**Kick-off: classroom quadcopter set**

A consumer brand for school coding kits wants a programmable mini quadcopter with a guard, a handheld remote and a display stand. Pupils of 8 to 14 fly it by hand or from a program on a computer. A contract manufacturer will build 20,000 sets a year.

**Aircraft**
- Fits a 145 mm square, at most 45 mm high and 50 g ready to fly.
- Carries 3 g of pupils' add-ons. Full thrust is at least 1.5 times the laden weight.
- Hovers for 0.12 h (about 7 minutes) unladen, on about 7 W at 3.7 V.
- Holds height and position indoors by itself while a program runs.
- Flat walls must not reach the propellers. It survives a 1 m fall onto a hard floor.
- Pupils change the battery pack without tools. It charges outside the aircraft, from a USB-A port.

**Remote**
- At most 155 x 105 x 60 mm over everything, for small hands.
- Controls the aircraft across a 25 m sports hall.
- Runs on the AAA cells that schools stock (IEC R03, 10.5 x 44.5 mm). The cell compartment opens only with a tool, and its screw stays with it.
- Connects by the USB Micro-B cables that schools already have. The socket withstands 4 kV contact discharge.

**Stand**
- Shows aircraft and remote together on a shop shelf with 160 mm of headroom, without drawing the eye from the aircraft.

**General**
- EN 71-1 and EN 62115 apply.
- Assembly is by hand. A rotor part of the wrong hand must show at a glance.
- Target cost is 25 US dollars a set ex works, with charger, without AAA cells. Tooling is paid separately.

The designer's answer:

**What 50 grams has to do**

I plan for a 44 g aircraft, which leaves room under the limit. With 3 g of payload it weighs 0.46 N, so each of four rotors carries 0.115 N. The 1.5 times target asks for 0.69 N in all. A 1 m fall brings 0.044 x 9.81 x 1 = 0.43 J into whatever hits first, the guard or the feet.

**Propellers as large as the square allows**

Hover power falls as the propellers grow. I use 50 mm three-blade propellers on a 64 mm square of motors. A 40 mm propeller needs 25% more ideal power for the same thrust, about 1 W more in all. The hover would then use 86% of the pack instead of 76%. A 60 mm propeller with the same gaps makes the aircraft about 148 mm wide, over the limit.

**Brushed motors, no gears**

Each rotor needs about 0.6 mN m at 16,000 rpm in hover, which is 1.0 W at the shaft. A 7 x 20 mm coreless motor, 45,000 rpm unloaded at 3.7 V, gives 0.785 mN m per ampere, so 0.8 A is enough. At 1.6 A it gives the 1.2 mN m that full throttle takes at 23,000 rpm. I estimate 0.22 N of thrust there, or 0.88 N from four.

Brushless motors would last longer, but each needs a three-phase bridge: 24 transistors in place of four. The cost target decides for brushed. The motor's two bronze bearings carry the propeller, so the airframe needs none. The PP hub takes the 1 mm shaft 3.3 mm deep and grips it on three flats.

**A guard of rods**

Full ducts, 0.8 mm thick and 12 mm high, would weigh about 8 g. A guard of 1.3 to 2.2 mm rods weighs about 4 g. Its round lobes leave 5.1 mm to the blade tips, and straight bars join them. Two bows and a spine rise above the hubs, so the aircraft can land upside down without resting on its propellers.

The guard is PA6, which takes repeated bending better than ABS. It clips under the motor caps with 0.32 mm barbs. I estimate 9 N a clip to pull it off, so a bent guard can be replaced by hand once the propellers are off.

**Two shells that clamp the motors**

The airframe is two ABS shells with 1.05 mm walls. A 1.5 mm wall would add roughly 5 g and use up nearly all of the mass limit. Each motor stands on a ledge in the lower shell's pod, and the upper shell's cap closes on it. The pockets grip only the last 2.5 mm at each end. A screw 9.7 mm from each motor axis ties the halves of the arm, through a spigot that aligns them. Four more screws close the hull. The motor leads run inside the arms.

**A pack that pupils can change**

Hover takes 4 x (1.0 W shaft + 0.72 W copper loss) = 6.9 W, so about 7 W with the electronics. Over 0.12 h that is 0.84 Wh of the 1.11 Wh in a 300 mAh cell. The controller is to limit the motors to 8 A together; the 30C cell and its plug carry 9 A.

The pack slides into a tunnel from the tail, behind a 0.8 mm catch on a sprung tongue. About 1 N frees it, and a tape tab draws it out. Its plug is also the power switch. A pack fixed inside would save the tongue but fail the tool-free change.

**Holding position without a pilot**

An inertial sensor keeps the aircraft level but can't stop drift. A barometer gives height, and an optical flow sensor in the chin watches the floor. The 21.6 x 36 mm flight board stands on silicone dampers, to keep motor vibration from the inertial sensor. Brass spacers inside them stop the screws from crushing the silicone. Open-cell foam covers the barometer's port against draughts and light.

**A remote round two AAA cells**

Two cells lie side by side between the grips, and a step-up converter holds 3.0 V until each is down to 0.9 V. The board carries a radio, two bought spring-centred sticks and eight tactile switches. The switches are surface-mounted, because soldered pins would stand toward the cell contacts' tangs behind the board. A clamp array sits right behind the USB socket. The socket's opening is cut into both shells, 11.6 mm wide and 9.6 mm high, for the largest plug body that the USB specification allows, 10.6 x 8.5 mm. An opening 6.9 mm high, in the rear shell alone, would be 1.6 mm too low for it.

The ABS case is 2 mm thick, closed by a lip and four screws. A washer behind the battery door keeps the door's screw captive.

**A stand that stays in the background**

Clear PC keeps the stand quiet. A round foot, an 11 mm tube, a cross-shaped cradle and a saddle are bonded together. The remote stands on its grips and lies back, at 35 degrees to the table, on a rubber-tipped rest, 0.5 mm clear of the post. Its top is about 70 mm up, below the cradle's hub, which reaches down to 81.4 mm. A separate stand for the remote would need another tool and more shelf.

**Processes at 20,000 sets**

Injection moulding suits the shells, guard, propellers, buttons and most of the stand; printing is too slow and rough at this volume. It asks for draft, even walls and open parting lines. The battery tunnel needs one slide, from the tail. The guard's parting steps down to the clips and up under the bows. The post is sawn from stock tube, which saves a tool with a long core. One moulded rubber foot serves five places: four pods and the stand's rest. Surface-mounted parts are reflowed, pinned ones soldered afterwards, and foam pads die-cut.

**Assembly and service**

Feet, flow sensor, barometer foam and motors go into the lower shell. The flight board follows, and its motor plugs press in from above. The upper shell, with its panels bonded in, closes with eight screws from below. Guard, propellers and pack come last, so all three come off again without opening the hull.

Clockwise hubs and their caps carry a ring bead. Clockwise motors have red and blue leads, the others white and black. The beads are only 0.2 mm high, and a propeller hides the one on its cap. So clockwise propellers are moulded in orange, the others in smoke grey, and an orange stripe, 12 x 3 mm, is pad-printed along each of the two clockwise arms.

In the remote, buttons drop into the front shell, the board is screwed over them, and the rear shell closes the case.

**Check against the brief**

- **Aircraft size:** met, 127.6 mm square and 39.8 mm high.
- **Aircraft mass:** 44 g by estimate; to be tested on a scale.
- **Payload and thrust:** 0.88 / 0.46 = 1.9 times the laden weight by calculation; to be tested. The model has no fixing for the add-ons yet; one must be drawn, clear of the flow sensor and the battery's tongue.
- **Hover time and power:** 76% of the pack at about 7 W by calculation; to be tested. Payload shortens the hover by about a tenth. These figures and the thrust above are for the open guard, not for the cage asked for below.
- **Holding position:** to be tested. The sensors are there, the control software is not written. Flight by hand and from a computer's program waits for it too.
- **Flat walls:** met while the rim keeps its shape: a wall that touches it stays 31.8 - 25.1 = 6.7 mm from the blade tips. How far the rim bends when the aircraft flies into a wall has to be worked out and tested.
- **1 m fall:** to be tested.
- **Pack change and charging:** met, by tongue, tab and plug, and a bought USB-A charger.
- **Remote size:** met, about 139 x 94 x 51 mm from grips to stick tops.
- **25 m range and 4 kV discharge:** to be tested.
- **AAA cells and captive screw:** met. The tray is 48.4 x 22.4 x 10.8 mm. Two cells take 2 x 10.5 = 21 mm of its width, and 48.4 - 44.5 - 1.4 = 2.5 mm of its length is left for the contact's spring. One screw, kept by its washer, holds the door.
- **Micro-B cables:** to be tested with schools' cables. The largest allowed plug body has (11.6 - 10.6) / 2 = 0.5 mm of room at each side, and (9.6 - 8.5) / 2 = 0.55 mm above and below.
- **Display:** height met, 141 mm. Whether the clear stand stays in the background is to be tested.
- **Wrong hand visible:** not met in every position. The lead colours are plain until the hull is closed; after that, propeller and stripe must match. The hub covers 2.3 mm round the motor's axis, and the stripe starts 11 mm from it. A blade that stops right above the stripe can hide it until the propeller is turned. So the clockwise caps must get an orange ring as well, which three blades can't cover whole.
- **EN 71-1 and EN 62115:** not met yet, as long as fingers reach the blades and only software stops a jammed motor. The rest is to be tested.
- **Cost:** not shown yet against 25 US dollars; parts, moulding and assembly have to be priced. Brushed motors, the shared foot and the sawn post serve it.

Two weak spots can't stay. Fingers can reach the blades from above, from below and under the rim. The guard must become a cage too close for a child's finger; its gaps, its loss of thrust and hover time, its mass (6 g are left under the limit, but using them all would lift the hover from 7 W to 7 x (50 / 44)^1.5 = 8.5 W, more than the brief allows) and the way the propellers go in have to be worked out. The stop button works by radio, with no separate cut-off circuit, and the jammed-motor cut-out depends on that unwritten software. The flight board needs a circuit that stops the motors without software when one jams or the controller hangs. How it tells a jammed motor, which the controller holds at 2 A, from one at full throttle on a fresh pack, at 1.9 A, has to be worked out; its trip current and delay are to be tested.

Three more have to be settled before release. The pods' cooling windows leave the motors open to dust; whether they need a mesh, and what it costs in cooling, is to be tested. The leaning remote relies on friction at the rubber tip and the grips, which has to be worked out for a smooth shelf. The loaded stand tips under a sideways push of about 0.17 N at the aircraft's height (0.67 N x 30 / 121), less than a shopper's touch, so its foot must become wider or heavier.

The model that follows has neither the cage nor this circuit yet, and both hold up its release.

design.py (build123d, millimetres) builds the pieces and their assembly, and ends with product, the parts list, where each made piece names the folder of its shop programs. Its other words: bodies: what moves as one, the first standing still; joins: how the copies of a body hold; joints: a tree, each at 0 in the pose drawn; after: joints that move first; holds_by: the pair that keeps a setting, or hand, or load; loose: taken away before the rest moves; stops: copies that meet at the end of a range; cables: drawn only; order: each copy with the way it comes from, and how far; show: about six seconds of the product at work; beside: lies by the product; yearly: how many are made in a year; spec: the ratings, loads, sizes and flows of such a product; turn: leaves its place by turning; drives: what moves each axis; tools: tool points with their payload; balances: it walks, flies, swims or balances. Part 1 of 2:

FILE: design.py
"""Programmable mini quadcopter with its guard, its remote and its display stand."""

import functools
import math
from bisect import bisect
from itertools import accumulate

from build123d import *


UP, DOWN = 1, -1
BASE = (Align.CENTER, Align.CENTER, Align.MIN)
HANG = (Align.CENTER, Align.CENTER, Align.MAX)
DRAFT = 1

# ---- Aircraft. Its origin is the middle of the seam between the shells; the nose points to -y.
SEAM_Z = 121
MOTOR_PITCH = 64
ARM_REACH = MOTOR_PITCH / math.sqrt(2)
WALL = 1.05
# Name, direction of the arm, hand (+1 anticlockwise from above), direction of one blade
ROTORS = [("front right", 225, 1, 73), ("front left", 315, -1, 87), ("rear left", 45, 1, 14), ("rear right", 135, -1, 3)]

# Rows: place along the body, half width, height above the seam, depth below it, fullness above and below
HULL = [(-24, 11.5, 5.8, 8.6, 2.4, 2.8), (-13, 13.8, 6.4, 9.6, 2.4, 2.8), (-6, 15.4, 6.6, 9.8, 2.5, 2.8), (1, 15.9, 6.6, 9.8, 2.6, 2.8), (9, 15.5, 6.6, 9.8, 2.6, 2.8), (16, 14.2, 6.2, 9.4, 2.6, 2.8), (23.5, 13.2, 5.8, 9, 2.6, 2.8)]
HULL_ENDS = dict(start=(9, "dome"), end=(3.5, "flat"))
CANOPY = [(-14.5, 11, 8.4, 0, 3.2, 2), (-5, 13, 9.3, 0, 3.5, 2), (3, 14.2, 9.8, 0, 3.7, 2), (10, 14.4, 9.9, 0, 3.5, 2), (22.8, 13.6, 9.8, 0, 2.7, 2)]
CANOPY_ENDS = dict(start=(5.5, "dome"), end=(7, "dome"))
FRONT_ARM = [(8, 8.5, 5.3, 5.6, 2.3, 2.3), (15, 8, 5.4, 5.2, 2.3, 2.3), (20, 5.8, 4.9, 4, 2.3, 2.3), (25, 4, 3.9, 3.1, 2.3, 2.3), (31, 3.1, 3.2, 2.6, 2.3, 2.3), (36, 3.5, 3.1, 2.5, 2.3, 2.3), (44, 3.8, 3.4, 2.8, 2.3, 2.3)]
REAR_ARM = [(13, 6, 4.9, 4.6, 2.4, 2.4), (19, 5.4, 4.7, 4.2, 2.4, 2.4), (25, 4, 3.8, 3.2, 2.4, 2.4), (31, 3.1, 3, 2.7, 2.3, 2.3), (36, 3.5, 3, 2.5, 2.3, 2.3), (44, 3.8, 3.2, 2.8, 2.3, 2.3)]
REAR_ARM_DRIFT = [5.2, 4.2, 2.6, 0.8, 0, 0]  # the rear arms curve toward the tail
ARM_BLEND = 3
# Crease down the nose: where it starts, the step between its stations, and its crest at each
KEEL_FROM, KEEL_STEP, KEEL_CREST, KEEL_HALF, KEEL_H = -23.2, 2, (2.2, 4.5, 5.5, 6.05, 6.35, 6.65, 6.9), 2.6, 0.8
CANOPY_RIB, CANOPY_RIB_H = [(7.7, 10), (7.6, -7), (8.8, -7), (8.4, 10)], 0.3

MOTOR_D, MOTOR_L, SHAFT_D, SHAFT_OUT = 7, 20, 1, 5  # coreless motor 720
MOTOR_TOP = 7
MOTOR_Z = MOTOR_TOP - MOTOR_L
MOTOR_GRIP = 0.08
CAP_R, CAP_TOP_R, CAP_H, CAP_HOLE = 5.1, 4.7, 8.1, 3
CAP_WINDOW_W, CAP_WINDOW_Z = 4.4, 3.8
POD_R, POD_WAIST_R, POD_END_R, POD_DEPTH, POD_FLOOR = 4.7, 4.5, 3.4, 16.6, 1.1
# Fairing over the leads: height, distance from the motor's axis, radius
FAIRING = [(0, 5.6, 2.5), (-14, 3.2, 2.1), (-16.2, 1.6, 2)]
RIB_AT, RIB_R, RIB_END = 4.4, 1.7, -11.5
POD_SLOT_W, POD_SLOT_R, POD_SLOT_Z = 1.6, 2.3, -10.6
FOOT_H, FOOT_TIP_R, FOOT_STEM_D, FOOT_BEAD = 3, 0.9, 2.4, 0.3
HAND_RING_W, HAND_RING_H = 0.5, 0.2  # a bead on each clockwise hub, and on the pod cap that it belongs to

CELL_W, CELL_L, CELL_T = 20, 31, 7.5  # 752030 pouch with its protection board
PULL_TAB_W, PULL_TAB_L, PULL_TAB_T = 8, 12, 0.3
BAY_W, BAY_H, BAY_FRONT, BAY_ROOF = 21.1, 9, -11, -2.4
TUNNEL_L, TUNNEL_DRAFT, CELL_PLAY, CELL_SWELL = 64, 0.6, 0.4, 0.8
CELL_PAD_W, CELL_PAD_L, CELL_PAD_T, CELL_PAD_AT = 12, 10, 2, 24.5
BAY_Z = BAY_ROOF - WALL - BAY_H / 2
BELLY_Z, BELLY_REAR = BAY_Z - BAY_H / 2 - WALL, 21.5
BELLY_W, BELLY_L, BELLY_Y = BAY_W + 2 * WALL + 0.3, BELLY_REAR - BAY_FRONT + WALL + 0.3, (BAY_FRONT - WALL + BELLY_REAR) / 2
# The front edge of the tunnel's floor, on which the pack lies
BAY_FLOOR = Pos(0, BAY_FRONT, BAY_Z - (CELL_T + CELL_SWELL) / 2) * Rot(-TUNNEL_DRAFT, 0, 0)
TONGUE_W, TONGUE_ROOT, TONGUE_END, TONGUE_SLIT = 10, 6, 26, 1.2
CATCH_W, CATCH_H, CATCH_LAND, CATCH_RAMP, CATCH_AT = 5, 0.8, 1, 2, CELL_L + 0.3
TURRET_Y, TURRET_D, TURRET_Z, LENS_D, SENSOR_Z = -16.2, 8.4, -9.6, 5.6, -5.4
TAIL_W, TAIL_H = 9, 2  # opening round the battery's socket, which also vents the hull
SMALL_SCREW, SMALL_PILOT, SMALL_CLEAR = (1.4, 5, 2.7, 1.16), 1.1, 1.6  # thread, length, head, head height
SHELL_SCREWS = [(x, y) for y in (-6.2, 18.5) for x in (-12.8, 12.8)]
SHELL_SEAT_Z, SHELL_BOSS_D, SHELL_WELL_D = -2.2, 3, 3.1
ARM_SCREW_AT, ARM_SEAT_Z, ARM_PAD_D, ARM_SPIGOT_Z, ARM_SPIGOT_PLAY = 9.7, -3.5, 5, -2.3, 0.05  # from the motor's axis

BOARD_W, BOARD_FRONT, BOARD_REAR, BOARD_T, BOARD_R = 21.6, -16, 20, 0.8, 3
BOARD_POSTS = [(x, y) for y in (-8, 16.6) for x in (-7.7, 7.7)]
POST_TOP, POST_D = 0.8, 3.6
SPACER_D, SPACER_L, SPACER_T, SPACER_FLANGE = 2, 2, 0.2, 3.2  # tubular rivet DIN 7340 A
DAMPER_D, DAMPER_WAIST, DAMPER_LIP = 3.8, 2.8, 0.7
BOARD_Z = POST_TOP + DAMPER_LIP
BOARD_TOP, BOARD_SEAT_Z = BOARD_Z + BOARD_T, POST_TOP + SPACER_L + SPACER_T
MOTOR_SOCKET_X, MOTOR_SOCKET_Y = 4.2, (-12.7, 11.4)
SENSOR_SOCKET_Y, POWER_SOCKET_Y, BAROMETER = -9, 17.4, (7.2, -3.4)
FOAM_SIZE, FOAM_R, FOAM_T = 5, 1, 4

LONG_PANE = [(3.4, 14), (2.4, -11.5), (3.3, -11.5), (6.5, -6.5), (4.4, 14)]
SIDE_PANE = [(9, 13.5), (9.2, 6.3), (10.6, 2.5), (11.1, -3.3), (11.9, -3.3), (12.8, 4), (12.5, 14.3)]
PANE_PLAY, GLUE_LINE, PANEL_T, PANEL_Z = 0.15, 0.04, 1.05, 3.6
PANEL_WEB = [(1.6, -8), (9, -5), (11.4, 2), (11.4, 12), (1.6, 12)]
STRIPE_Y, STRIPE_W, STRIPE_DEPTH = (7.4, 9.2, 11, 12.8), 0.6, 0.25

PROP_Z, HUB_D, HUB_H, BLADES = 8.7, 4.6, 4.3, 3
HUB_BORE, HUB_GRIP = 1.2, 0.04
# Radius, leading edge, trailing edge, height of the chord on the radial line, blade angle, thickness
BLADE = [(1.2, 1.2, -1.2, 2.3, 34, 1.4), (4, 2.2, -2.7, 2.3, 29, 1.2), (7, 3, -4.2, 2.4, 25, 1.1), (11, 3.5, -4.2, 2.4, 22, 1), (16, 3.2, -3.3, 2.5, 18, 1), (21, 2.2, -2.5, 2.6, 15, 0.9), (23.5, 1.1, -2.3, 2.7, 14, 0.9), (25, -0.8, -2.3, 2.8, 13, 0.8)]
BLADE_EDGE, BLADE_CAMBER = 0.4, 0.04

RIM_Z, LOBE_R, LOBE_ROD, BAR_HALF, BAR_ROD = 13, 31, 1.6, 16.5, 1.85
BAR_Y = MOTOR_PITCH / 2 + math.sqrt(LOBE_R**2 - (MOTOR_PITCH / 2 - BAR_HALF) ** 2)
STRUT_ANGLE = math.degrees(math.atan2(MOTOR_PITCH / 2 - BAR_HALF, BAR_Y - MOTOR_PITCH / 2)) + 45
KNEE_Z, STRUT_ROD, GUARD_POST_D, POST_LEAN = 6.7, 1.8, 2.2, 0.4
BOW_Z, BOW_R, BOW_ROD, FORK_Y, SPINE_ROD = 19, 63, 1.55, 23, 1.3
CLIP_R, CLIP_OFFSET, CLIP_Z, CLIP_TOP, CLIP_BOTTOM, CLIP_GAP = 7, 1.5, -1.3, 3.8, -3.4, 8
CLIP_PLAY, CLIP_BARB, BARB_RAMP, BARB_FROM = 0.08, 0.32, 0.7, -2.1
CLIP_RELIEF_AT, CLIP_RELIEF_ANGLE, CLIP_RELIEF_R = 2.2, 70, 3.55

# ---- Remote. Its origin is the middle of its top edge on the seam; z points out of its face.
LEAN = 35
PAD_WALL, FACE_Z, BACK_Z = 2, 12, -22  # depth
# The right half of the outline at the seam, and of the flat face that it rolls over to
PAD_RIM = [(0, 0), (16, -0.1), (30, -0.5), (40, -1.6), (48, -4), (56.7, -10.5), (62.5, -21), (66.3, -35), (68.8, -51), (69.3, -63), (67.8, -77), (64.4, -87.3), (60.3, -92.5), (55, -94), (49, -92.2), (42.5, -87.5), (36.5, -81.3), (30, -74.5), (21, -68.4), (11, -65.6), (0, -64.7)]
PAD_FACE = [(0, -11), (14, -11), (26, -11.2), (35, -12), (42, -14), (48.5, -19), (53, -27), (56, -38), (58, -50), (58.5, -59), (58, -68), (57, -73.5), (55.7, -75.6), (54, -75.8), (51.5, -73.8), (47.5, -69.5), (42.5, -64.5), (35, -59.5), (24, -55.5), (12, -54), (0, -53.7)]
FACE_SEAM = [(0, -60), (12, -60), (22.5, -60.3), (30, -63), (35.5, -67.5), (40.5, -70), (46, -68.7), (51.5, -65), (58.5, -58.8), (65.5, -51.5), (70, -43)]
BROW = [(31, 1), (22.7, -6.8)]
# Swelling behind each grip: rows as for the hull, where they start, and their heading
GRIP = [(0, 10, 0, 10.5, 2, 2.2), (26, 12.5, 0, 13.5, 2, 2.2), (40, 13, 0, 14.5, 2, 2.2), (62, 11.5, 0, 13.5, 2, 2.2)]
GRIP_AT, GRIP_HEADING = (46.5, -24, -12), -84
SEAM_W, SEAM_DEPTH, SEAM_END_Z = 0.8, 0.75, 3
LIP_T, LIP_H, LIP_PLAY = 0.92, 1.2, 0.2
STICKS = [(-40.5, -32.3), (40.5, -32.3)]
WELL_R, WELL_RIM, WELL_HOLE_R, WELL_Z = 16, 1.3, 10, 10
PIVOT_Z, STICK_TILT = 1.7, 25
DOME_R, DOME_T, DOME_ANGLE, NECK_D, THUMB_D, THUMB_Z, THUMB_HEAD, THUMB_TEETH = 12.3, 1.2, 74, 6.4, 10.4, 22, 2.6, 10
LEVER_D, LEVER_FLATS, LEVER_L, POT_AT, LEG_X, LEG_Y = 4, 3, 18, 7.9, 6.3, 5
BUTTON_D, MODE_D, POWER_D = 8, 10, 12
# Name, place, diameter
BUTTONS = [("speed", -19.7, -25.2, BUTTON_D), ("flip", -19.7, -39.5, BUTTON_D), ("trim", 48, -57.7, BUTTON_D), ("stop", 56, -51, BUTTON_D), ("take-off", 19.7, -25.2, BUTTON_D), ("landing", 19.7, -39.5, BUTTON_D), ("mode", 0, -45.5, MODE_D), ("power", 0, -26.7, POWER_D)]
BUTTON_PROUD, BUTTON_PLAY = 1.3, 0.25
BUTTON_TRAVEL, BUTTON_LASH, SLEEVE_Z, SLEEVE_T, KEY_W = 0.3, 0.4, 7.4, 1.2, 1.2
PIN_HOLES, PIN_HOLE_D = [(34.5, -12), (42, -12)], 1.3
RADIO_TOP, RADIO_T, SWITCH_H = -3.8, 1.6, 9.5
RADIO_Z = RADIO_TOP - RADIO_T
RADIO_OUTLINE = [(5.2, -1.2), (5.2, -6), (44, -6), (44, -20), (56, -23), (62.5, -45), (62.5, -57), (53, -65), (38, -65), (27, -58)]  # right half
RADIO_SCREWS = [(-16, -13), (16, -13), (-35, -54), (35, -54)]
RADIO_PLUG = (-54, -50)
CASE_SCREWS = [(-50, -15.5), (50, -15.5), (-55, -77), (55, -77)]
SCREW, DOOR_SCREW, PILOT, CLEAR = (2.2, 8, 4.2, 1.83), (2.2, 6.5, 4.2, 1.83), 1.75, 2.5
RETAINER_D, RETAINER_T, RETAINER_ROOM = 4.5, 0.5, 0.7
BOSS_D, CASE_WELL_D, CASE_SEAT_Z = 4.8, 4.8, -2.6
# Opening for the board's tongue with its USB Micro-B socket, below and above the seam. It takes the largest plug body, 10.6 x 8.5, centred 1.3 above the board
USB_W, USB_DEPTH, USB_RISE = 11.6, 7.3, 2.3
AAA_D, AAA_L, AAA_PITCH, AAA_Z = 10.3, 44.3, 11, -15.1  # IEC R03
TRAY_Y, TRAY_L, TRAY_W, TRAY_TOP, TRAY_WALL = -29, 48.4, 22.4, -9.7, 1.5
DOOR_T, DOOR_LAP, DOOR_PLAY, DOOR_EAR, DOOR_BOSS_D, TAB_X, TAB_W, TAB_L = 1.5, 1.3, 0.2, 4.2, 7, 14, 6, 1.8
CONTACT_T, CONTACT_W, TANG_W, TANG_T, TANG_BARB, DIMPLE_H, COIL_SET = 0.3, 8, 3, 1, 0.35, 0.8, 0.3

# ---- Stand
STAND_WALL, POST_OD, POST_WALL, POST_PLAY = 1.6, 11, 1.5, 0.12
CRADLE_Z, CRADLE_T, CRADLE_HALF = SEAM_Z - 28, 3.4, 30
SPAR_W, SPAR_L, CUP_AT, CUP_D, CUP_H, STUD_AT, STUD_D, STUD_H = 8, 47, 34, 11, 5, 43, 4.8, 1.8
SLOT_X, SLOT_Y, SLOT_L, SLOT_W = 3.4, -17.2, 4.6, 1.6
HUB_OD, SPIGOT_D, SPIGOT_H, SOCKET_DEPTH = 14.4, 9, 4, 10
CRADLE_RIB_T, CRADLE_RIB_AT, CRADLE_RIB_FROM, CRADLE_RIB_TO = 1, 3.2, 5.6, 21
SADDLE_R, SADDLE_RIM, SADDLE_PLAY = 11, 3, 0.2
FOOT_PLATE_R, FOOT_PLATE_H = 30, 4
REST_Y, REST_ROOT_R, REST_TOP_R, REST_WALL, POST_GAP = -23, 4.6, 3.6, 1.4, 0.5


# ---------------------------------------------------------------- sculpted bodies


def arch(x, y, half, high, full, base, slope):
    """Half a superellipse across X, standing on z = base; its sides lean in by slope, the draft."""
    rise = high - base
    lean = min(slope * abs(rise), 0.6 * half)
    turns = [k * math.pi / 400 for k in range(401)]
    ups = [abs(math.sin(t)) ** (2 / full) if 0 < k < 400 else 0 for k, t in enumerate(turns)]
    fine = [Vector(x, y + (half - lean * u) * math.copysign(abs(math.cos(t)) ** (2 / full), math.cos(t)), base + rise * u) for t, u in zip(turns, ups)]
    run = [0, *accumulate((b - a).length for a, b in zip(fine, fine[1:]))]
    spots = [(bisect(run, s := run[-1] * k / 12) - 1, s) for k in range(1, 12)]
    points = [fine[0], *(fine[i] + (fine[i + 1] - fine[i]) * ((s - run[i]) / (run[i + 1] - run[i])) for i, s in spots), fine[-1]]
    ways = [Vector(0, -lean, way * rise).normalized() * (run[-1] / 12) for way in (1, -1)]
    return Wire([Edge.make_spline(points, ways, parameters=list(range(13)), scale=False), Edge.make_line(points[-1], points[0])])


def rounded(row, depth, how):
    """Rows that close an end over depth: a "dome", or "flat" with an edge of that radius."""
    x, half, high, *rest = row
    shares = (0.15, 0.3, 0.45, 0.6, 0.72, 0.82, 0.9, 0.96, 0.99, 1)
    size = lambda whole, f: whole * f if how == "dome" else whole - abs(depth) * (1 - f)
    return [(x + depth * (1 - math.sqrt(1 - f * f)), size(half, f), size(high, f), *rest) for f in shares]


def even(rows, count=26):
    """Rows at even steps, on curves that pass through the given ones without overshoot."""
    steps = [math.hypot(b[0] - a[0], max(abs(b[1] - a[1]), abs(b[2] - a[2]))) for a, b in zip(rows, rows[1:])]
    rates = [[(v - u) / h for u, v in zip(a, b)] for a, b, h in zip(rows, rows[1:], steps)]
    slopes = [rates[0], *([2 * p * q / (p + q) if p * q > 0 else 0 for p, q in zip(a, b)] for a, b in zip(rates, rates[1:])), rates[-1]]
    out = []
    for i in range(count):
        s, k = i * sum(steps) / (count - 1), 0
        while k < len(steps) - 1 and s > steps[k]:
            s, k = s - steps[k], k + 1
        t, h = s / steps[k], steps[k]
        out.append([(1 + 2 * t) * (1 - t) ** 2 * a + t * (1 - t) ** 2 * h * p + t * t * (3 - 2 * t) * b + t * t * (t - 1) * h * q for a, b, p, q in zip(rows[k], rows[k + 1], slopes[k], slopes[k + 1])])
    return out


def neighbours(rows):
    return [(rows[max(k - 1, 0)], rows[min(k + 1, len(rows) - 1)]) for k in range(len(rows))]


def body(rows, side, wall=0, start=None, end=None, heading=90, drift=None):
    """The half of a smooth body that lies above or below the seam; with wall, the room inside it. drift: how far each row stands to the left."""
    rows = [(r[0], r[1], r[2 if side == UP else 3], r[4 if side == UP else 5], y) for r, y in zip(rows, drift or [0] * len(rows))]
    flare = lambda a, b: math.hypot(1, (abs(b[1] - a[1]) + abs(b[4] - a[4])) / (b[0] - a[0]))
    rows = [(r[0], r[1] - wall * flare(a, b), r[2] - wall * math.hypot(1, (b[2] - a[2]) / (b[0] - a[0])), *r[3:]) for r, (a, b) in zip(rows, neighbours(rows))]
    if start:
        rows = rounded((rows[0][0] + wall, *rows[0][1:]), start[0] - wall, start[1]) + rows[1:]
    if end:
        rows = rows[:-1] + rounded((rows[-1][0] - wall, *rows[-1][1:]), wall - end[0], end[1])[::-1]
    rows, base, slope = even(rows), -0.3 * side if wall else 0, math.tan(math.radians(1.5))
    arches = [arch(x, y, half, side * high, full, base, slope * min(flare(a, b), 4)) for (x, half, high, full, y), (a, b) in zip(rows, neighbours(rows))]
    return Solid.make_loft([wire.rotate(Axis.Z, heading) for wire in arches])


@functools.cache
def hull(side, wall=0):
    return body(HULL, side, wall, **HULL_ENDS)


@functools.cache
def canopy(wall=0):
    return body(CANOPY, UP, wall, **CANOPY_ENDS)


@functools.cache
def arms(side, wall=0):
    front = [body(FRONT_ARM, side, wall, heading=heading) for _, heading, _, _ in ROTORS[:2]]
    return front + [body(REAR_ARM, side, wall, heading=heading, drift=[hand * y for y in REAR_ARM_DRIFT]) for _, heading, hand, _ in ROTORS[2:]]


def pods():
    """The four motor places; at each, +x points away from the hull."""
    return PolarLocations(ARM_REACH, len(ROTORS), start_angle=ROTORS[0][1])


def turned(*corners):
    """A solid of revolution about Z from corners (r, z), or (r, z, fillet radius)."""
    with BuildPart() as part:
        with BuildSketch(Plane.XZ) as section:
            Polygon(*[c[:2] for c in corners], align=None)
            for r, z, radius in (c for c in corners if len(c) == 3):
                fillet(section.vertices().sort_by_distance((r, z, 0))[0], radius)
        revolve(axis=Axis.Z)
    return part.part


def pin(d, root, tip, draft=DRAFT):
    """A drafted round about Z, d across at its tip and wider at its root."""
    return turned((0, root), (d / 2 + abs(tip - root) * math.tan(math.radians(draft)), root), (d / 2, tip), (0, tip))


def pilot_hole(d, mouth, bottom):
    """A cored hole for a thread-forming screw, with its lead-in."""
    way = math.copysign(1, bottom - mouth)
    r, taper = d / 2 + 0.02, abs(bottom - mouth) * math.tan(math.radians(0.6))
    return turned((0, mouth - 0.1 * way), (r + 0.25, mouth - 0.1 * way), (r, mouth + 0.2 * way), (r - taper, bottom), (0, bottom))


def tapered(length, width, root, tip, radius=0, draft=DRAFT):
    """A drafted block about Z, length by width at its root and smaller at its tip."""
    with BuildPart() as block:
        with BuildSketch(Plane.XY.offset(root) if tip > root else Plane.XY.offset(root).reverse()):
            RectangleRounded(length, width, radius) if radius else Rectangle(length, width)
        extrude(amount=abs(tip - root), taper=draft)
    return block.part


def prism(outline, low, high, grow=0):
    with BuildPart() as part:
        with BuildSketch(Plane.XY.offset(low)):
            Polygon(*outline, align=None)
            if grow:
                offset(amount=grow, kind=Kind.INTERSECTION)
        extrude(amount=high - low, dir=(0, 0, 1))
    return part.part


def rod(d, a, b):
    a, b = Vector(a), Vector(b)
    return Solid.make_cylinder(d / 2, (b - a).length, Plane(a, z_dir=b - a))


def handed(outline, hand):
    return [(hand * x, y) for x, y in outline][::hand]


# ---------------------------------------------------------------- aircraft shells


def hull_with_arms(side):
    """The arms blend into the hull's flanks."""
    with BuildPart() as part:
        add(hull(side))
        add(arms(side))
        roots = [edge for edge in part.edges() if side * (edge @ 0.5).Z > 1 and 5 < abs((edge @ 0.5).X) < 17 and abs((edge @ 0.5).Y) < 23]
        fillet(roots, ARM_BLEND)
    return part.part


def hand_ring(outer, z):
    return turned((outer - HAND_RING_W, z - 0.1), (outer, z - 0.1), (outer - 0.05, z + HAND_RING_H), (outer - HAND_RING_W + 0.05, z + HAND_RING_H))


def arm_screws():
    return PolarLocations(ARM_REACH - ARM_SCREW_AT, len(ROTORS), start_angle=ROTORS[0][1])


@functools.cache
def upper_skin():
    with BuildPart() as keel:
        for k, crest in enumerate(KEEL_CREST):
            with BuildSketch(Plane.XZ.offset(-KEEL_FROM - k * KEEL_STEP)):
                Polygon((-KEEL_HALF, crest - KEEL_H), (KEEL_HALF, crest - KEEL_H), (0, crest), align=None)
        loft()
    with BuildPart() as ribs:
        add([prism(handed(CANOPY_RIB, hand), 6, 12) for hand in (1, -1)])
        add(canopy(-CANOPY_RIB_H), mode=Mode.INTERSECT)
    with BuildPart() as skin:
        add(hull_with_arms(UP))
        add(canopy())
        add(keel.part)
        add(ribs.part)
        with pods():
            add(turned((0, 0), (CAP_R, 0), (CAP_TOP_R, CAP_H, 1.8), (0, CAP_H)))
        with Locations(*[polar(ARM_REACH, heading) for _, heading, hand, _ in ROTORS if hand < 0]):
            add(hand_ring(HUB_D / 2, CAP_H))
    return skin.part


def tail_opening():
    """For the battery's socket.."""
    return Pos(0, HULL[-1][0]) * tapered(TAIL_W, 6, -0.3, TAIL_H, draft=2)


@functools.cache
def upper_room():
    """All that is hollow under the upper shell."""
    with BuildPart() as room:
        add(hull(UP, WALL))
        add(canopy(WALL))
        add(arms(UP, WALL))
        # Motor pockets, each with a lead-in; they grip the cans' upper ends
        seat = (MOTOR_D - MOTOR_GRIP) / 2
        with pods():
            add(turned((0, -0.3), (seat + 0.65, -0.3), (seat + 0.16, 0.6), (seat + 0.08, MOTOR_TOP - 2.8), (seat + 0.03, MOTOR_TOP - 2.5), (seat, MOTOR_TOP), (0, MOTOR_TOP)))
        add(tail_opening())
        # Screw bosses
        with Locations(*SHELL_SCREWS):
            add(pin(SHELL_BOSS_D, 10, -0.5), mode=Mode.SUBTRACT)
            add(pilot_hole(SMALL_PILOT, 0, SHELL_SEAT_Z + SMALL_SCREW[1] + 0.55))
        with arm_screws():
            add(pin(SHELL_BOSS_D, 3, ARM_SPIGOT_Z, 0.6), mode=Mode.SUBTRACT)
    return room.part


def arm_spigots():
    """Each arm's boss reaches past the seam into the lower shell and locates it."""
    with BuildPart() as spigot:
        add(pin(SHELL_BOSS_D, 0, ARM_SPIGOT_Z, 0.6))
        chamfer(spigot.edges().sort_by(Axis.Z)[0], 0.3)
    with BuildPart() as spigots:
        with arm_screws():
            add(spigot.part)
    return spigots.part


def arm_pilots():
    with BuildPart() as pilots:
        with arm_screws():
            add(pilot_hole(SMALL_PILOT, ARM_SPIGOT_Z, ARM_SEAT_Z + SMALL_SCREW[1] + 0.55))
    return pilots.part


@functools.cache
def upper_openings():
    """Lamp windows in the canopy; shaft holes and cooling windows in the pod caps."""
    with BuildPart() as openings:
        for hand in (1, -1):
            add([prism(handed(pane, hand), 1, 12, PANE_PLAY) for pane in (LONG_PANE, SIDE_PANE)])
        with pods():
            add(pin(CAP_HOLE, CAP_H + 1, MOTOR_TOP - 0.5))
            with Locations((-CAP_R, 0)):
                add(tapered(4.6, CAP_WINDOW_W, CAP_H + 1, CAP_WINDOW_Z, draft=2))
    return openings.part


def make_upper_shell():
    with BuildPart() as shell:
        add(upper_skin())
        add(upper_room(), mode=Mode.SUBTRACT)
        add(upper_openings(), mode=Mode.SUBTRACT)
        add(arm_spigots())
        add(arm_pilots(), mode=Mode.SUBTRACT)
    return shell.part


def fairing(wall=0):
    """The swelling on a pod's inner side in which the motor's leads rise; with wall, their channel."""
    with BuildPart() as part:
        for z, reach, r in FAIRING:
            z = min(max(z + (0.3 if wall and not z else 0), WALL - POD_DEPTH + 0.2 if wall else z), 0.3)
            with BuildSketch(Plane.XY.offset(z)):
                with Locations((-reach / 2 - 0.25, 0)):
                    SlotCenterToCenter(reach - 0.5, 2 * (r - wall))
        loft(ruled=True)
    return part.part


def pod_slots():
    """One in each side of a pod's lower end."""
    with BuildPart() as slots:
        with GridLocations(0, 2 * POD_SLOT_R + 3, 1, 2):
            add(tapered(POD_SLOT_W, 3, -POD_DEPTH - 0.3, POD_SLOT_Z))
    return slots.part


@functools.cache
def lower_skin():
    with BuildPart() as belly:
        with Locations((0, BELLY_Y)):
            add(tapered(BELLY_W, BELLY_L, -1, BELLY_Z, 2.6))
        fillet(belly.edges().group_by(Axis.Z)[0], 2.2)
        # The end of the battery's tongue, which a fingertip presses down
        with Locations((0, TONGUE_END - 5)):
            add(tapered(TONGUE_W + 0.3, 10, BELLY_Z + WALL + CATCH_H + 0.3, BELLY_Z, 1.5))
    with BuildPart() as pod:
        add(turned((0, 0), (POD_R, 0), (POD_WAIST_R, MOTOR_Z, 4), (POD_END_R, -POD_DEPTH), (0, -POD_DEPTH)))
        add(fairing())
        add(pod_slots(), mode=Mode.SUBTRACT)
        # The rib on which the guard's clip stops
        with Locations((RIB_AT, 0)):
            add(turned((0, CLIP_BOTTOM), (RIB_R, CLIP_BOTTOM), (RIB_R - 0.4, RIB_END, 1), (0, RIB_END)))
        # Seat of the arm's screw
        with Locations((-ARM_SCREW_AT, 0)):
            add(turned((0, -1), (ARM_PAD_D / 2 + 0.15, -1), (ARM_PAD_D / 2, ARM_SEAT_Z, 0.7), (0, ARM_SEAT_Z)))
    with BuildPart() as skin:
        add(hull_with_arms(DOWN))
        add(belly.part)
        with Locations((0, TURRET_Y)):
            add(turned((0, -3), (TURRET_D / 2 + 0.2, -3), (TURRET_D / 2, TURRET_Z, 0.8), (0, TURRET_Z)))
        with pods():
            add(pod.part)
    return skin.part


@functools.cache
def lower_room():
    """All that is hollow in the lower shell, above and beside the battery tunnel.."""
    seat = (MOTOR_D - MOTOR_GRIP) / 2
    floor = POD_FLOOR - POD_DEPTH
    with BuildPart() as pocket:
        add(turned((0, 0.3), (seat + 0.4, 0.3), (seat + 0.22, -0.5), (seat + 0.07, MOTOR_Z + 2.8), (seat + 0.03, MOTOR_Z + 2.5), (seat, MOTOR_Z), (seat - 0.6, MOTOR_Z), (seat - 0.9, floor), (0, floor)))
        add(fairing(WALL))
        add(pod_slots(), mode=Mode.SUBTRACT)
        with Locations((-ARM_SCREW_AT, 0)):
            r = SHELL_BOSS_D / 2 + ARM_SPIGOT_PLAY
            add(turned((0, ARM_SPIGOT_Z), (r, ARM_SPIGOT_Z), (r + 0.02, ARM_SPIGOT_Z + 0.75), (r + 0.35, ARM_SPIGOT_Z + 1.5), (0, ARM_SPIGOT_Z + 1.5)))
    with BuildPart() as room:
        add(hull(DOWN, WALL))
        add(arms(DOWN, WALL))
        with pods():
            add(pocket.part)
        # Roof and walls of the battery tunnel
        with Locations((0, BAY_FRONT - WALL + 20)):
            add(tapered(BAY_W + 2 * WALL + 0.4, 40.4, BELLY_Z - 1, BAY_ROOF, 1), mode=Mode.SUBTRACT)
        with Locations(*SHELL_SCREWS):
            add(pin(SHELL_WELL_D + 1.8, BELLY_Z, 0.5), mode=Mode.SUBTRACT)
        # Seat of the flow sensor
        with Locations((0, TURRET_Y)):
            add(pin(TURRET_D - 0.6, BELLY_Z, SENSOR_Z), mode=Mode.SUBTRACT)
            with Locations((0, TURRET_D / 2 - 0.7)):
                add(tapered(6.6, 3, BELLY_Z, SENSOR_Z), mode=Mode.SUBTRACT)
            add(turned((0, SENSOR_Z + 0.1), (LENS_D / 2 + 0.4, SENSOR_Z + 0.1), (LENS_D / 2 + 0.14, SENSOR_Z - 0.4), (LENS_D / 2 + 0.1, TURRET_Z + 1), (0, TURRET_Z + 1)))
    return room.part


@functools.cache
def lower_openings():
    """Screw wells, the belly's vents, the sensor's window and the holes for the feet.."""
    with BuildPart() as openings:
        with Locations(*SHELL_SCREWS):
            add(pin(SHELL_WELL_D, BELLY_Z, SHELL_SEAT_Z, 0.6))
            add(pin(SMALL_CLEAR, SHELL_SEAT_Z - 0.5, 0.5))
        with arm_screws():
            add(pin(SMALL_CLEAR, ARM_SEAT_Z - 0.5, ARM_SPIGOT_Z + 0.1))
        # The middle vent lets the mould's steel up to the catch's face; the two slits free the tongue
        with Locations(BAY_FLOOR * Pos(0, CATCH_AT / 2 - 0.8)):
            add(tapered(CATCH_W + 0.4, CATCH_AT + 1.7, -2, CATCH_H + 0.2))
        with Locations((0, (TONGUE_ROOT + TONGUE_END) / 2 + 1)):
            with GridLocations(TONGUE_W + TONGUE_SLIT, 0, 2, 1):
                add(tapered(TONGUE_SLIT, TONGUE_END - TONGUE_ROOT + 2, BELLY_Z - 0.5, BELLY_Z + WALL + 0.3, 0.5, 0.6))
        with Locations((0, TURRET_Y)):
            add(turned((0, TURRET_Z - 0.2), (LENS_D / 2 + 0.2, TURRET_Z - 0.2), (LENS_D / 2 - 0.6, TURRET_Z + 1.2), (0, TURRET_Z + 1.2)))
        with pods():
            add(pin(FOOT_STEM_D, -POD_DEPTH - 0.3, POD_FLOOR - POD_DEPTH + 0.1))
    return openings.part


@functools.cache
def battery_tunnel():
    """Widens toward the tail, and leaves the pouch a tenth of its thickness to swell. The pack rides in over the catch's ramp,
    and its foam pad, squeezed by a third, keeps it down behind the catch.."""
    with BuildPart() as catch:
        with BuildSketch(Plane.YZ):
            crest = CATCH_AT + CATCH_LAND
            Polygon((-1, -0.5), (crest + CATCH_RAMP, -0.5), (crest + CATCH_RAMP, 0), (crest, CATCH_H), (-1, CATCH_H), align=None)
        extrude(amount=CATCH_W / 2, both=True)
    with BuildPart() as tunnel:
        with BuildSketch(Plane((0, BAY_FRONT, BAY_Z), (1, 0, 0), (0, 1, 0))):
            RectangleRounded(CELL_W + CELL_PLAY, CELL_T + CELL_SWELL, 1.6)
        extrude(amount=TUNNEL_L, taper=-TUNNEL_DRAFT)
        with Locations(BAY_FLOOR):
            add(catch.part, mode=Mode.SUBTRACT)
    return tunnel.part


def tail_notch():
    """The lower half of the opening round the battery's socket.."""
    return Pos(0, HULL[-1][0]) * tapered(TAIL_W, 6, 0.3, BAY_ROOF, draft=2)


def board_posts():
    with BuildPart() as posts:
        with Locations(*BOARD_POSTS):
            add(pin(POST_D, BAY_ROOF - 0.3, POST_TOP))
    return posts.part


def post_pilots():
    with BuildPart() as pilots:
        with Locations(*BOARD_POSTS):
            add(pilot_hole(SMALL_PILOT, POST_TOP, BOARD_SEAT_Z - SMALL_SCREW[1] - 0.5))
    return pilots.part


def make_lower_shell():
    with BuildPart() as shell:
        add(lower_skin())
        add(lower_room(), mode=Mode.SUBTRACT)
        add(battery_tunnel(), mode=Mode.SUBTRACT)
        add(tail_notch(), mode=Mode.SUBTRACT)
        add(lower_openings(), mode=Mode.SUBTRACT)
        add(board_posts())
        add(post_pilots(), mode=Mode.SUBTRACT)
    return shell.part


def canopy_panel(hand):
    """A translucent web under the canopy whose two panes stand flush in the lamp windows."""
    with BuildPart() as panes:
        add([prism(handed(pane, hand), PANEL_Z, 12, -GLUE_LINE) for pane in (LONG_PANE, SIDE_PANE)])
        add(canopy(), mode=Mode.INTERSECT)
    with BuildPart() as web:
        add(prism(handed(PANEL_WEB, hand), PANEL_Z, 12))
        add(canopy(WALL + GLUE_LINE), mode=Mode.INTERSECT)
    with BuildPart() as stripes:
        with Locations(*[(hand * 10, y, 9) for y in STRIPE_Y]):
            Box(3.6, STRIPE_W, 6)
        add(canopy(STRIPE_DEPTH), mode=Mode.SUBTRACT)
    with BuildPart() as panel:
        add(panes.part)
        add(web.part)
        add(canopy(WALL + GLUE_LINE + PANEL_T), mode=Mode.SUBTRACT)
        add(stripes.part, mode=Mode.SUBTRACT)
    return panel.part


def make_left_panel():
    return canopy_panel(1)


def make_right_panel():
    return canopy_panel(-1)


def make_foot():
    """Its bead snaps through the pod's floor."""
    stem = FOOT_STEM_D / 2
    with BuildPart() as foot:
        add(turned((0, -FOOT_H), (FOOT_TIP_R, -FOOT_H, 1.4), (POD_END_R - 0.1, 0), (stem, 0), (stem, POD_FLOOR), (stem + FOOT_BEAD, POD_FLOOR), (stem + FOOT_BEAD, POD_FLOOR + 0.15), (stem - 0.3, POD_FLOOR + 0.55), (0, POD_FLOOR + 0.55)))
    return foot.part


# ---------------------------------------------------------------- guard and propellers


def guard_clip():
    """The bulge round a pod's outer side: a C whose two tips carry barbs, ramped both ways, that catch under the cap's edge.
    Its flanks are relieved inside, so that each tip springs aside under 5 N."""
    bore, barb = CAP_R + CLIP_PLAY, CAP_R - CLIP_BARB
    with BuildPart() as barbs:
        add(turned((bore + 0.2, 0.5), (barb + 0.01, -BARB_RAMP), (barb, CLIP_Z), (bore + 0.2, CLIP_BOTTOM + 0.2)))
        split(bisect_by=Plane.YZ.offset(BARB_FROM), keep=Keep.BOTTOM)
    with BuildPart() as clip:
        with BuildSketch(Plane.XZ.shift_origin((CLIP_OFFSET, 0, 0))):
            with BuildLine():
                ThreePointArc((CLIP_R, CLIP_Z), (CLIP_R - 0.75, CLIP_Z + 2.9), (CLIP_R - 2.7, CLIP_TOP))
                Polyline((CLIP_R - 2.7, CLIP_TOP), (0, CLIP_TOP), (0, CLIP_BOTTOM), (CLIP_R - 1, CLIP_BOTTOM))
                ThreePointArc((CLIP_R - 1, CLIP_BOTTOM), (CLIP_R - 0.3, CLIP_Z - 1.15), (CLIP_R, CLIP_Z))
            make_face()
        revolve(axis=Axis((CLIP_OFFSET, 0, 0), (0, 0, 1)))
        with BuildPart(mode=Mode.SUBTRACT):
            add(turned((0, CLIP_TOP + 1), (bore + 0.08, CLIP_TOP + 1), (bore, CLIP_Z), (bore + 0.05, CLIP_BOTTOM - 0.1), (0, CLIP_BOTTOM - 0.1)))
            add(barbs.part, mode=Mode.SUBTRACT)
        with Locations(*[polar(CLIP_RELIEF_AT, hand * CLIP_RELIEF_ANGLE) for hand in (1, -1)]):
            r = CLIP_RELIEF_R
            add(turned((0, CLIP_TOP + 1), (r + 0.08, CLIP_TOP + 1), (r, CLIP_Z), (r + 0.05, CLIP_BOTTOM - 0.1), (0, CLIP_BOTTOM - 0.1)), mode=Mode.SUBTRACT)
        with BuildSketch(Plane.YZ):
            half = CLIP_GAP / 2
            Polygon((half, CLIP_Z), (half + 0.2, CLIP_TOP + 1), (-half - 0.2, CLIP_TOP + 1), (-half, CLIP_Z), (-half - 0.2, CLIP_BOTTOM - 1), (half + 0.2, CLIP_BOTTOM - 1), align=None)
        extrude(amount=10, dir=(-1, 0, 0), mode=Mode.SUBTRACT)
    return clip.part


def polar(r, angle, z=0):
    return Vector(r * math.cos(math.radians(angle)), r * math.sin(math.radians(angle)), z)


def strut_root():
    """How far from the motor's axis a strut meets its clip."""
    angle = math.radians(STRUT_ANGLE)
    return CLIP_OFFSET * math.cos(angle) + math.sqrt(CLIP_R**2 - (CLIP_OFFSET * math.sin(angle)) ** 2)


def bow_line():
    """One branch of the top bow in plan, from its post to the fork."""
    post, fork = Vector(BAR_HALF, BAR_Y, BOW_Z), Vector(0.3, FORK_Y, BOW_Z)
    chord = fork - post
    sag = BOW_R - math.sqrt(BOW_R**2 - chord.length**2 / 4)
    return Edge.make_three_point_arc(post, (post + fork) / 2 + Vector(chord.Y, -chord.X).normalized() * sag, fork)


def guard_post(foot, head):
    """From a strut's knee through the rim, and on to a bow. Nearly upright, since a leaning one would lock the mould."""
    r, end = GUARD_POST_D / 2, GUARD_POST_D / 2 - 0.1
    with BuildPart() as post:
        for centre, radius in ((foot - (0, 0, end), end), (Vector(BAR_HALF, BAR_Y, RIM_Z), r), (head + (0, 0, end), end)):
            with BuildSketch(Plane(centre)):
                Circle(radius)
        loft(ruled=True)
        ends = post.edges().filter_by(Plane.XY).group_by(Axis.Z)
        fillet(ends[0] + ends[-1], end - 0.15)
    return post.part


def make_guard():
    with BuildPart() as quarter:
        add(guard_clip())
        for hand in (1, -1):
            knee, root = polar(LOBE_R, hand * STRUT_ANGLE, KNEE_Z), polar(strut_root(), hand * STRUT_ANGLE, CLIP_Z)
            add(rod(STRUT_ROD, knee, root + (root - knee).normalized() * 0.9))
    with BuildPart() as lobe:
        with BuildSketch(Plane(polar(LOBE_R, -STRUT_ANGLE, RIM_Z), z_dir=polar(1, 90 - STRUT_ANGLE))):
            Circle(LOBE_ROD / 2)
        revolve(axis=Axis.Z, revolution_arc=2 * STRUT_ANGLE)
    with BuildPart() as branch:
        path = bow_line()
        with BuildSketch(Plane(path @ 0, z_dir=path % 0)):
            Circle(BOW_ROD / 2)
        sweep(path=path)
    foot = Vector(BAR_HALF, BAR_Y, KNEE_Z) - polar(POST_LEAN, 45 + STRUT_ANGLE)
    tall, short = guard_post(foot, path @ 0 + (path % 0) * POST_LEAN), guard_post(foot, Vector(BAR_HALF, BAR_Y, RIM_Z + 0.1))
    # A web fills the nook in which a bow passes over the bar, where the mould's steel would be trapped
    with BuildPart() as webbed:
        with BuildSketch(Plane((BAR_HALF, BAR_Y, RIM_Z))):
            Rectangle(4, BOW_ROD + 0.14, rotation=math.degrees(math.atan2((path % 0).Y, (path % 0).X)), align=(Align.MIN, Align.CENTER))
            Rectangle(8, BAR_ROD + 0.14, mode=Mode.INTERSECT)
        extrude(amount=BOW_Z - RIM_Z)
        add(tall)
    with BuildPart() as guard:
        for post, angle in ((webbed.part, 0), (short, 90)):
            with PolarLocations(0, 2, start_angle=angle):
                add([post, post.mirror(Plane.YZ)])
        with PolarLocations(0, 4):
            add(rod(BAR_ROD, (-BAR_HALF, BAR_Y, RIM_Z), (BAR_HALF, BAR_Y, RIM_Z)))
        with pods():
            add(lobe.part)
        with pods():
            add(quarter.part)
        # Spine, thickened where it forks
        fork, waist = BOW_ROD / 2 + 0.4, SPINE_ROD / 2
        with Locations(Pos(0, 0, BOW_Z) * Rot(90, 0, 0)):
            add(turned((0, -FORK_Y - 1.6), (fork, -FORK_Y - 1.6, 0.9), (fork - 0.05, 1 - FORK_Y), (waist, 7 - FORK_Y), (waist, FORK_Y - 7), (fork - 0.05, FORK_Y - 1), (fork, FORK_Y + 1.6, 0.9), (0, FORK_Y + 1.6)))
        for half in (branch.part, branch.part.mirror(Plane.YZ)):
            with PolarLocations(0, 2):
                add(half)
    return guard.part


def chord_points(station, hand):
    """Trailing edge, middle and leading edge of a blade's cambered mean line, as (y, z)."""
    _, lead, trail, z, angle, _ = station
    rise, middle = math.tan(math.radians(angle)), (lead + trail) / 2
    return [(hand * trail, z + trail * rise), (hand * middle, z + middle * rise + BLADE_CAMBER * (lead - trail)), (hand * lead, z + lead * rise)]


def propeller(hand):
    with BuildPart() as blade:
        for station in BLADE:
            halves = (BLADE_EDGE / 2, station[5] / 2, BLADE_EDGE / 2)
            back, face = ([(y, z + way * t) for (y, z), t in zip(chord_points(station, hand), halves)] for way in (1, -1))
            with BuildSketch(Plane.YZ.offset(station[0])):
                with BuildLine():
                    Spline(*back)
                    Line(back[2], face[2])
                    Spline(*face[::-1])
                    Line(face[0], back[0])
                make_face()
        loft()
    with BuildPart() as prop:
        add(turned((0, 0), (HUB_D / 2, 0), (HUB_D / 2, HUB_H, 0.7), (0, HUB_H)))
        with PolarLocations(0, BLADES):
            add(blade.part)
        if hand < 0:
            add(hand_ring(HUB_D / 2 - 0.75, HUB_H))
        # Three flats grip the 1 mm shaft and yield to it, so that the hub isn't stretched and the air gets out; the bore's floor sets the height
        with BuildSketch():
            Circle(HUB_BORE / 2)
            RegularPolygon(SHAFT_D / 2 - HUB_GRIP, 3, major_radius=False, mode=Mode.INTERSECT)
        extrude(amount=MOTOR_TOP + SHAFT_OUT - PROP_Z, mode=Mode.SUBTRACT)
        add(turned((0, 0), (HUB_BORE / 2 + 0.2, 0), (SHAFT_D / 2 - 0.1, 0.4), (0, 0.4)), mode=Mode.SUBTRACT)
    return prop.part


def make_anticlockwise_propeller():
    return propeller(1)


def make_clockwise_propeller():
    return propeller(-1)


# ---------------------------------------------------------------- remote


def contour(points, z):
    """A closed, symmetric outline at height z from the points of its right half."""
    run = [0, *accumulate(math.dist(a, b) for a, b in zip(PAD_RIM, PAD_RIM[1:]))]
    return Wire([Edge.make_spline([Vector(hand * x, y, z) for x, y in points], [Vector(hand, 0, 0), Vector(-hand, 0, 0)], parameters=run, scale=False) for hand in (1, -1)])


@functools.cache
def rim(inset):
    """The outline at the seam, drawn in by inset."""
    edge = contour(PAD_RIM, 0).edges().sort_by(Axis.X)[-1]
    ways = [edge.tangent_at(Vector(x, y, 0)) for x, y in PAD_RIM]
    turn = math.copysign(inset, ways[0].X)
    return [(x + turn * way.Y if x else 0, y - turn * way.X) for (x, y), way in zip(PAD_RIM, ways)]


@functools.cache
def pad(top, wall=0):
    """One half of the case, rolling over from the seam to its flat face at z = top; with wall, the room inside it."""
    first = math.radians(5)
    high = top - math.copysign(wall, top)
    contours = []
    for k in range(10):
        angle = first + (math.pi / 2 - first) * k / 9
        inward, rise = 1 - math.cos(angle) / math.cos(first), (math.sin(angle) - math.sin(first)) / (1 - math.sin(first))
        contours.append(contour([(x + (u - x) * inward, y + (v - y) * inward) for (x, y), (u, v) in zip(rim(wall), PAD_FACE)], high * rise))
    return Solid.make_loft(contours)


def rim_band(inset, low, high, taper=0.02):
    """The seam's outline drawn in by inset, from low to high, with draft."""
    return Solid.make_loft([contour(rim(inset), low), contour(rim(inset + taper), high)], ruled=True)


def face_seams():
    """The groove round the face plate and the sunk brow at the top edge."""
    with BuildPart() as seams:
        with BuildSketch(Plane.XY.offset(SEAM_END_Z)):
            with BuildLine():
                Spline(*handed(FACE_SEAM[1:], -1), *FACE_SEAM)
            trace(line_width=SEAM_W)
            Polygon(*handed(BROW, -1), *BROW, align=None)
        extrude(amount=FACE_Z, dir=(0, 0, 1))
        add(pad(FACE_Z, SEAM_DEPTH), mode=Mode.SUBTRACT)
    return seams.part


@functools.cache
def front_skin():
    with BuildPart() as skin:
        add(pad(FACE_Z))
        top = FACE_Z + WELL_RIM
        with Locations(*STICKS):
            add(turned((0, FACE_Z - 1.5), (WELL_R + 0.9, FACE_Z - 1.5), (WELL_R - 0.7, top, 0.8), (0, top)))
    return skin.part


@functools.cache
def front_openings():
    top = FACE_Z + WELL_RIM
    with BuildPart() as openings:
        add(face_seams())
        with Locations(*STICKS):
            add(turned((0, top + 0.3), (WELL_R - 1.9, top + 0.3), (WELL_R - 3.2, WELL_Z + 0.9, 1.5), (WELL_HOLE_R, WELL_Z), (WELL_HOLE_R - 0.02, WELL_Z - 0.6), (0, WELL_Z - 0.6)))
        for _, x, y, d in BUTTONS:
            r = d / 2 + BUTTON_PLAY
            with Locations((x, y)):
                add(turned((0, FACE_Z + 0.2), (r + 0.55, FACE_Z + 0.2), (r + 0.06, FACE_Z - 0.4), (r, SLEEVE_Z - 0.3), (0, SLEEVE_Z - 0.3)))
        with Locations(*PIN_HOLES):
            add(pin(PIN_HOLE_D, FACE_Z + 0.5, FACE_Z - PAD_WALL - 0.5))
        # Upper part of the USB opening
        add(tapered(USB_W + 0.3, 8, -0.5, USB_RISE))
    return openings.part


@functools.cache
def front_room():
    """All that is hollow behind the face.."""
    inner = FACE_Z - PAD_WALL
    with BuildPart() as room:
        add(pad(FACE_Z, PAD_WALL))
        # Rebate for the rear shell's lip
        add(rim_band(PAD_WALL - LIP_T - LIP_PLAY, -0.3, LIP_H + LIP_PLAY))
        # Floors of the stick wells, hollowed to clear the domes
        with Locations(*STICKS):
            add(turned((WELL_R - 0.6, inner + 0.5), (WELL_R - 3, WELL_Z - 1.5), (WELL_HOLE_R + 1.5, WELL_Z - 1.8), (WELL_HOLE_R + 0.05, WELL_Z - 0.3), (WELL_HOLE_R - 1, WELL_Z - 0.3), (WELL_HOLE_R - 1, inner + 0.5)), mode=Mode.SUBTRACT)
        # Button sleeves with their keyways
        for _, x, y, d in BUTTONS:
            with Locations((x, y)):
                add(pin(d + 2 * (BUTTON_PLAY + SLEEVE_T), inner + 0.5, SLEEVE_Z), mode=Mode.SUBTRACT)
                add(tapered(KEY_W + 2 * BUTTON_PLAY + 0.1, d + 2 * (BUTTON_PLAY + SLEEVE_T) + 0.6, SLEEVE_Z - 0.2, SLEEVE_Z + 1.8))
        with Locations(*RADIO_SCREWS):
            add(pin(BOSS_D, FACE_Z, RADIO_TOP, 0.6), mode=Mode.SUBTRACT)
        with Locations(*CASE_SCREWS):
            add(pin(BOSS_D, FACE_Z, -0.5, 0.6), mode=Mode.SUBTRACT)
    return room.part


def board_bosses():
    """The ends of the board's bosses, which reach past the seam.."""
    with BuildPart() as bosses:
        with Locations(*RADIO_SCREWS):
            add(pin(BOSS_D, 0, RADIO_TOP, 0.6))
    return bosses.part


def front_pilots():
    with BuildPart() as pilots:
        for places, mouth in ((RADIO_SCREWS, RADIO_TOP), (CASE_SCREWS, 0)):
            with Locations(*places):
                add(pilot_hole(PILOT, mouth, mouth + SCREW[1] + 1))
    return pilots.part


def make_front_shell():
    with BuildPart() as shell:
        add(front_skin())
        add(front_room(), mode=Mode.SUBTRACT)
        add(front_openings(), mode=Mode.SUBTRACT)
        add(board_bosses())
        add(front_pilots(), mode=Mode.SUBTRACT)
    return shell.part


DOOR_Z = BACK_Z + DOOR_T
DOOR_L, DOOR_W = TRAY_L + 2 * DOOR_LAP, TRAY_W + 2 * DOOR_LAP
DOOR_SCREW_Y, DOOR_SEAT_Z = TRAY_Y - DOOR_W / 2 - DOOR_EAR, BACK_Z + 2
DOOR_BOSS_Z = DOOR_SEAT_Z + 1.2
TRAY_ROOF = TRAY_TOP + TRAY_WALL
# Tang of each cell contact: the link at the right, plus and minus at the left
TANG_X = TRAY_L / 2 - TANG_T / 2

TANGS = [(TANG_X, TRAY_Y), (-TANG_X, TRAY_Y + AAA_PITCH / 2), (-TANG_X, TRAY_Y - AAA_PITCH / 2)]


def door_outline(grow):
    with BuildSketch() as outline:
        with Locations((0, TRAY_Y)):
            RectangleRounded(DOOR_L + 2 * grow, DOOR_W + 2 * grow, 2 + grow)
        with Locations((0, DOOR_SCREW_Y + 3)):
            SlotCenterToCenter(6, DOOR_BOSS_D + 2 + 2 * grow, rotation=90)
    return outline.sketch


def grips(wall=0):
    right = body(GRIP, DOWN, wall, (14, "dome"), (17, "dome"), GRIP_HEADING).translate(GRIP_AT)
    return [right, right.mirror(Plane.YZ)]


@functools.cache
def rear_skin():
    with BuildPart() as skin:
        add(pad(BACK_Z))
        add(grips())
    return skin.part


@functools.cache
def rear_room():
    """All that is hollow in the rear shell.."""
    with BuildPart() as room:
        add(pad(BACK_Z, PAD_WALL))
        add(grips(PAD_WALL))
        # Cell tray, with the boss for the door's screw and two rests under the board
        with Locations((0, TRAY_Y)):
            add(tapered(TRAY_L + 2 * TRAY_WALL + 0.5, TRAY_W + 2 * TRAY_WALL + 0.5, BACK_Z, TRAY_ROOF, 2), mode=Mode.SUBTRACT)
            add(tapered(DOOR_L + 3.4, DOOR_W + 3.4, BACK_Z, DOOR_Z + TRAY_WALL, 3), mode=Mode.SUBTRACT)
            with Locations((0, -7), (0, 9)):
                add(tapered(9, 1.7, TRAY_ROOF - 0.5, RADIO_Z, 0.7), mode=Mode.SUBTRACT)
        with Locations((0, DOOR_SCREW_Y)):
            add(pin(BOSS_D + 0.4, BACK_Z, DOOR_SEAT_Z + DOOR_SCREW[1] + 2.2), mode=Mode.SUBTRACT)
            add(pin(DOOR_BOSS_D + 3.6, BACK_Z, DOOR_BOSS_Z + RETAINER_ROOM + TRAY_WALL), mode=Mode.SUBTRACT)
        # Slots that the door's tabs hook into
        with Locations(*[(x, TRAY_Y + DOOR_W / 2 + 0.3) for x in (-TAB_X, TAB_X)]):
            add(tapered(TAB_W + 1.2, 2 * TAB_L + 2.2, TRAY_ROOF + 0.5, DOOR_Z - DOOR_PLAY))
        with Locations(*CASE_SCREWS):
            add(pin(CASE_WELL_D + 2.8, BACK_Z - 5, 0.5, 0.6), mode=Mode.SUBTRACT)
    return room.part


def usb_notch():
    with BuildPart() as notch:
        add(tapered(USB_W + 0.3, 8, LIP_H + 0.5, -USB_DEPTH))
    return notch.part


def rear_lip():
    with BuildPart() as lip:
        add(rim_band(PAD_WALL - LIP_T, 0, LIP_H))
        add(rim_band(PAD_WALL, 0, LIP_H, -0.02), mode=Mode.SUBTRACT)
    return lip.part


@functools.cache
def rear_openings():
    """The cell tray, the door's recess and the screw wells.."""
    with BuildPart() as openings:
        with BuildSketch(Plane.XY.offset(BACK_Z - 0.5)):
            add(door_outline(DOOR_PLAY))
        extrude(amount=DOOR_T + 0.5)
        grow = 2 * (TRAY_TOP - BACK_Z) * math.tan(math.radians(0.6))
        with Locations((0, TRAY_Y)):
            add(tapered(TRAY_L + grow, TRAY_W + grow, BACK_Z, TRAY_TOP, 0.8, 0.6))
        with Locations(*[(x, y, TRAY_TOP - 0.2) for x, y in TANGS]):
            Box(TANG_T, TANG_W + 0.1, TRAY_WALL + 0.5, align=BASE)
        with Locations((0, DOOR_SCREW_Y)):
            add(pin(DOOR_BOSS_D + 0.6, BACK_Z + 0.5, DOOR_BOSS_Z))
            add(pin(RETAINER_D + 0.5, DOOR_BOSS_Z - 0.1, DOOR_BOSS_Z + RETAINER_ROOM))
            add(pilot_hole(PILOT, DOOR_BOSS_Z + RETAINER_ROOM, DOOR_SEAT_Z + DOOR_SCREW[1] + 0.8))
        with Locations(*CASE_SCREWS):
            add(pin(CASE_WELL_D, BACK_Z - 5, CASE_SEAT_Z, 0.6))
            add(pin(CLEAR, CASE_SEAT_Z - 0.5, 0.5))
    return openings.part


def make_rear_shell():
    with BuildPart() as shell:
        add(rear_skin())
        add(rear_room(), mode=Mode.SUBTRACT)
        add(rear_lip())
        add(usb_notch(), mode=Mode.SUBTRACT)
        add(rear_openings(), mode=Mode.SUBTRACT)
    return shell.part


def make_battery_door():
    """Hooks in by two tabs and is held by one screw, which a retaining washer keeps captive.."""
    edge = TRAY_Y + DOOR_W / 2
    with BuildPart() as door:
        with BuildSketch(Plane.XY.offset(BACK_Z)):
            add(door_outline(0))
        extrude(amount=DOOR_T)
        with BuildSketch(Plane.YZ.offset(-TAB_X), Plane.YZ.offset(TAB_X)):
            Polygon((edge - 2, DOOR_Z), (edge + TAB_L, DOOR_Z), (edge + TAB_L - 0.4, DOOR_Z + 1.2), (edge - 1.4, DOOR_Z + 1.2), align=None)
        extrude(amount=TAB_W / 2, both=True)
        with Locations((0, DOOR_SCREW_Y)):
            add(pin(DOOR_BOSS_D, DOOR_Z, DOOR_BOSS_Z, 2))
            add(pin(CASE_WELL_D, BACK_Z, DOOR_SEAT_Z), mode=Mode.SUBTRACT)
            add(pin(CLEAR, DOOR_SEAT_Z, DOOR_BOSS_Z), mode=Mode.SUBTRACT)
    return door.part


def make_stick_cap():
    """Its origin is the stick's pivot."""
    inner, edge = DOME_R - DOME_T, math.radians(DOME_ANGLE)
    on = lambda radius, r: (r, math.sqrt(radius**2 - r**2))
    skirt, socket = DOME_R * math.sin(edge), NECK_D / 2 - 0.1
    hem = on(DOME_R, skirt)[1]
    with BuildPart() as cap:
        with BuildSketch(Plane.XZ) as section:
            with BuildLine():
                RadiusArc((skirt, hem), on(DOME_R, NECK_D / 2), -DOME_R)
                Polyline(on(DOME_R, NECK_D / 2), (NECK_D / 2, THUMB_Z - 5), (THUMB_D / 2, THUMB_Z - THUMB_HEAD), (THUMB_D / 2 - 0.1, THUMB_Z - 0.7), (THUMB_D / 2 - 2, THUMB_Z - 0.7), (0, THUMB_Z - 1.3), (0, on(inner, socket)[1]), on(inner, socket))
                RadiusArc(on(inner, socket), on(inner, hem)[::-1], inner)
                Line(on(inner, hem)[::-1], (skirt, hem))
            make_face()
            fillet(section.vertices().sort_by_distance((*on(DOME_R, NECK_D / 2), 0))[0], 1.5)
        revolve(axis=Axis.Z)
        # Crown of teeth under the thumb
        with PolarLocations(THUMB_D / 2 - 1.15, THUMB_TEETH):
            add(tapered(1.7, 1.5, THUMB_Z - 0.8, THUMB_Z, draft=20))
        # Press fit on the lever's flats
        with BuildSketch():
            Circle(LEVER_D / 2 - 0.02)
            Rectangle(LEVER_D, LEVER_FLATS - 0.04, mode=Mode.INTERSECT)
        extrude(amount=LEVER_L, mode=Mode.SUBTRACT)
        mouth = on(inner, socket)[1]
        add(turned((0, mouth - 0.1), (LEVER_D / 2 + 0.4, mouth - 0.1), (LEVER_FLATS / 2 - 0.1, mouth + 0.9), (0, mouth + 0.9)), mode=Mode.SUBTRACT)
    return cap.part


PLUNGER_Z = RADIO_TOP + SWITCH_H
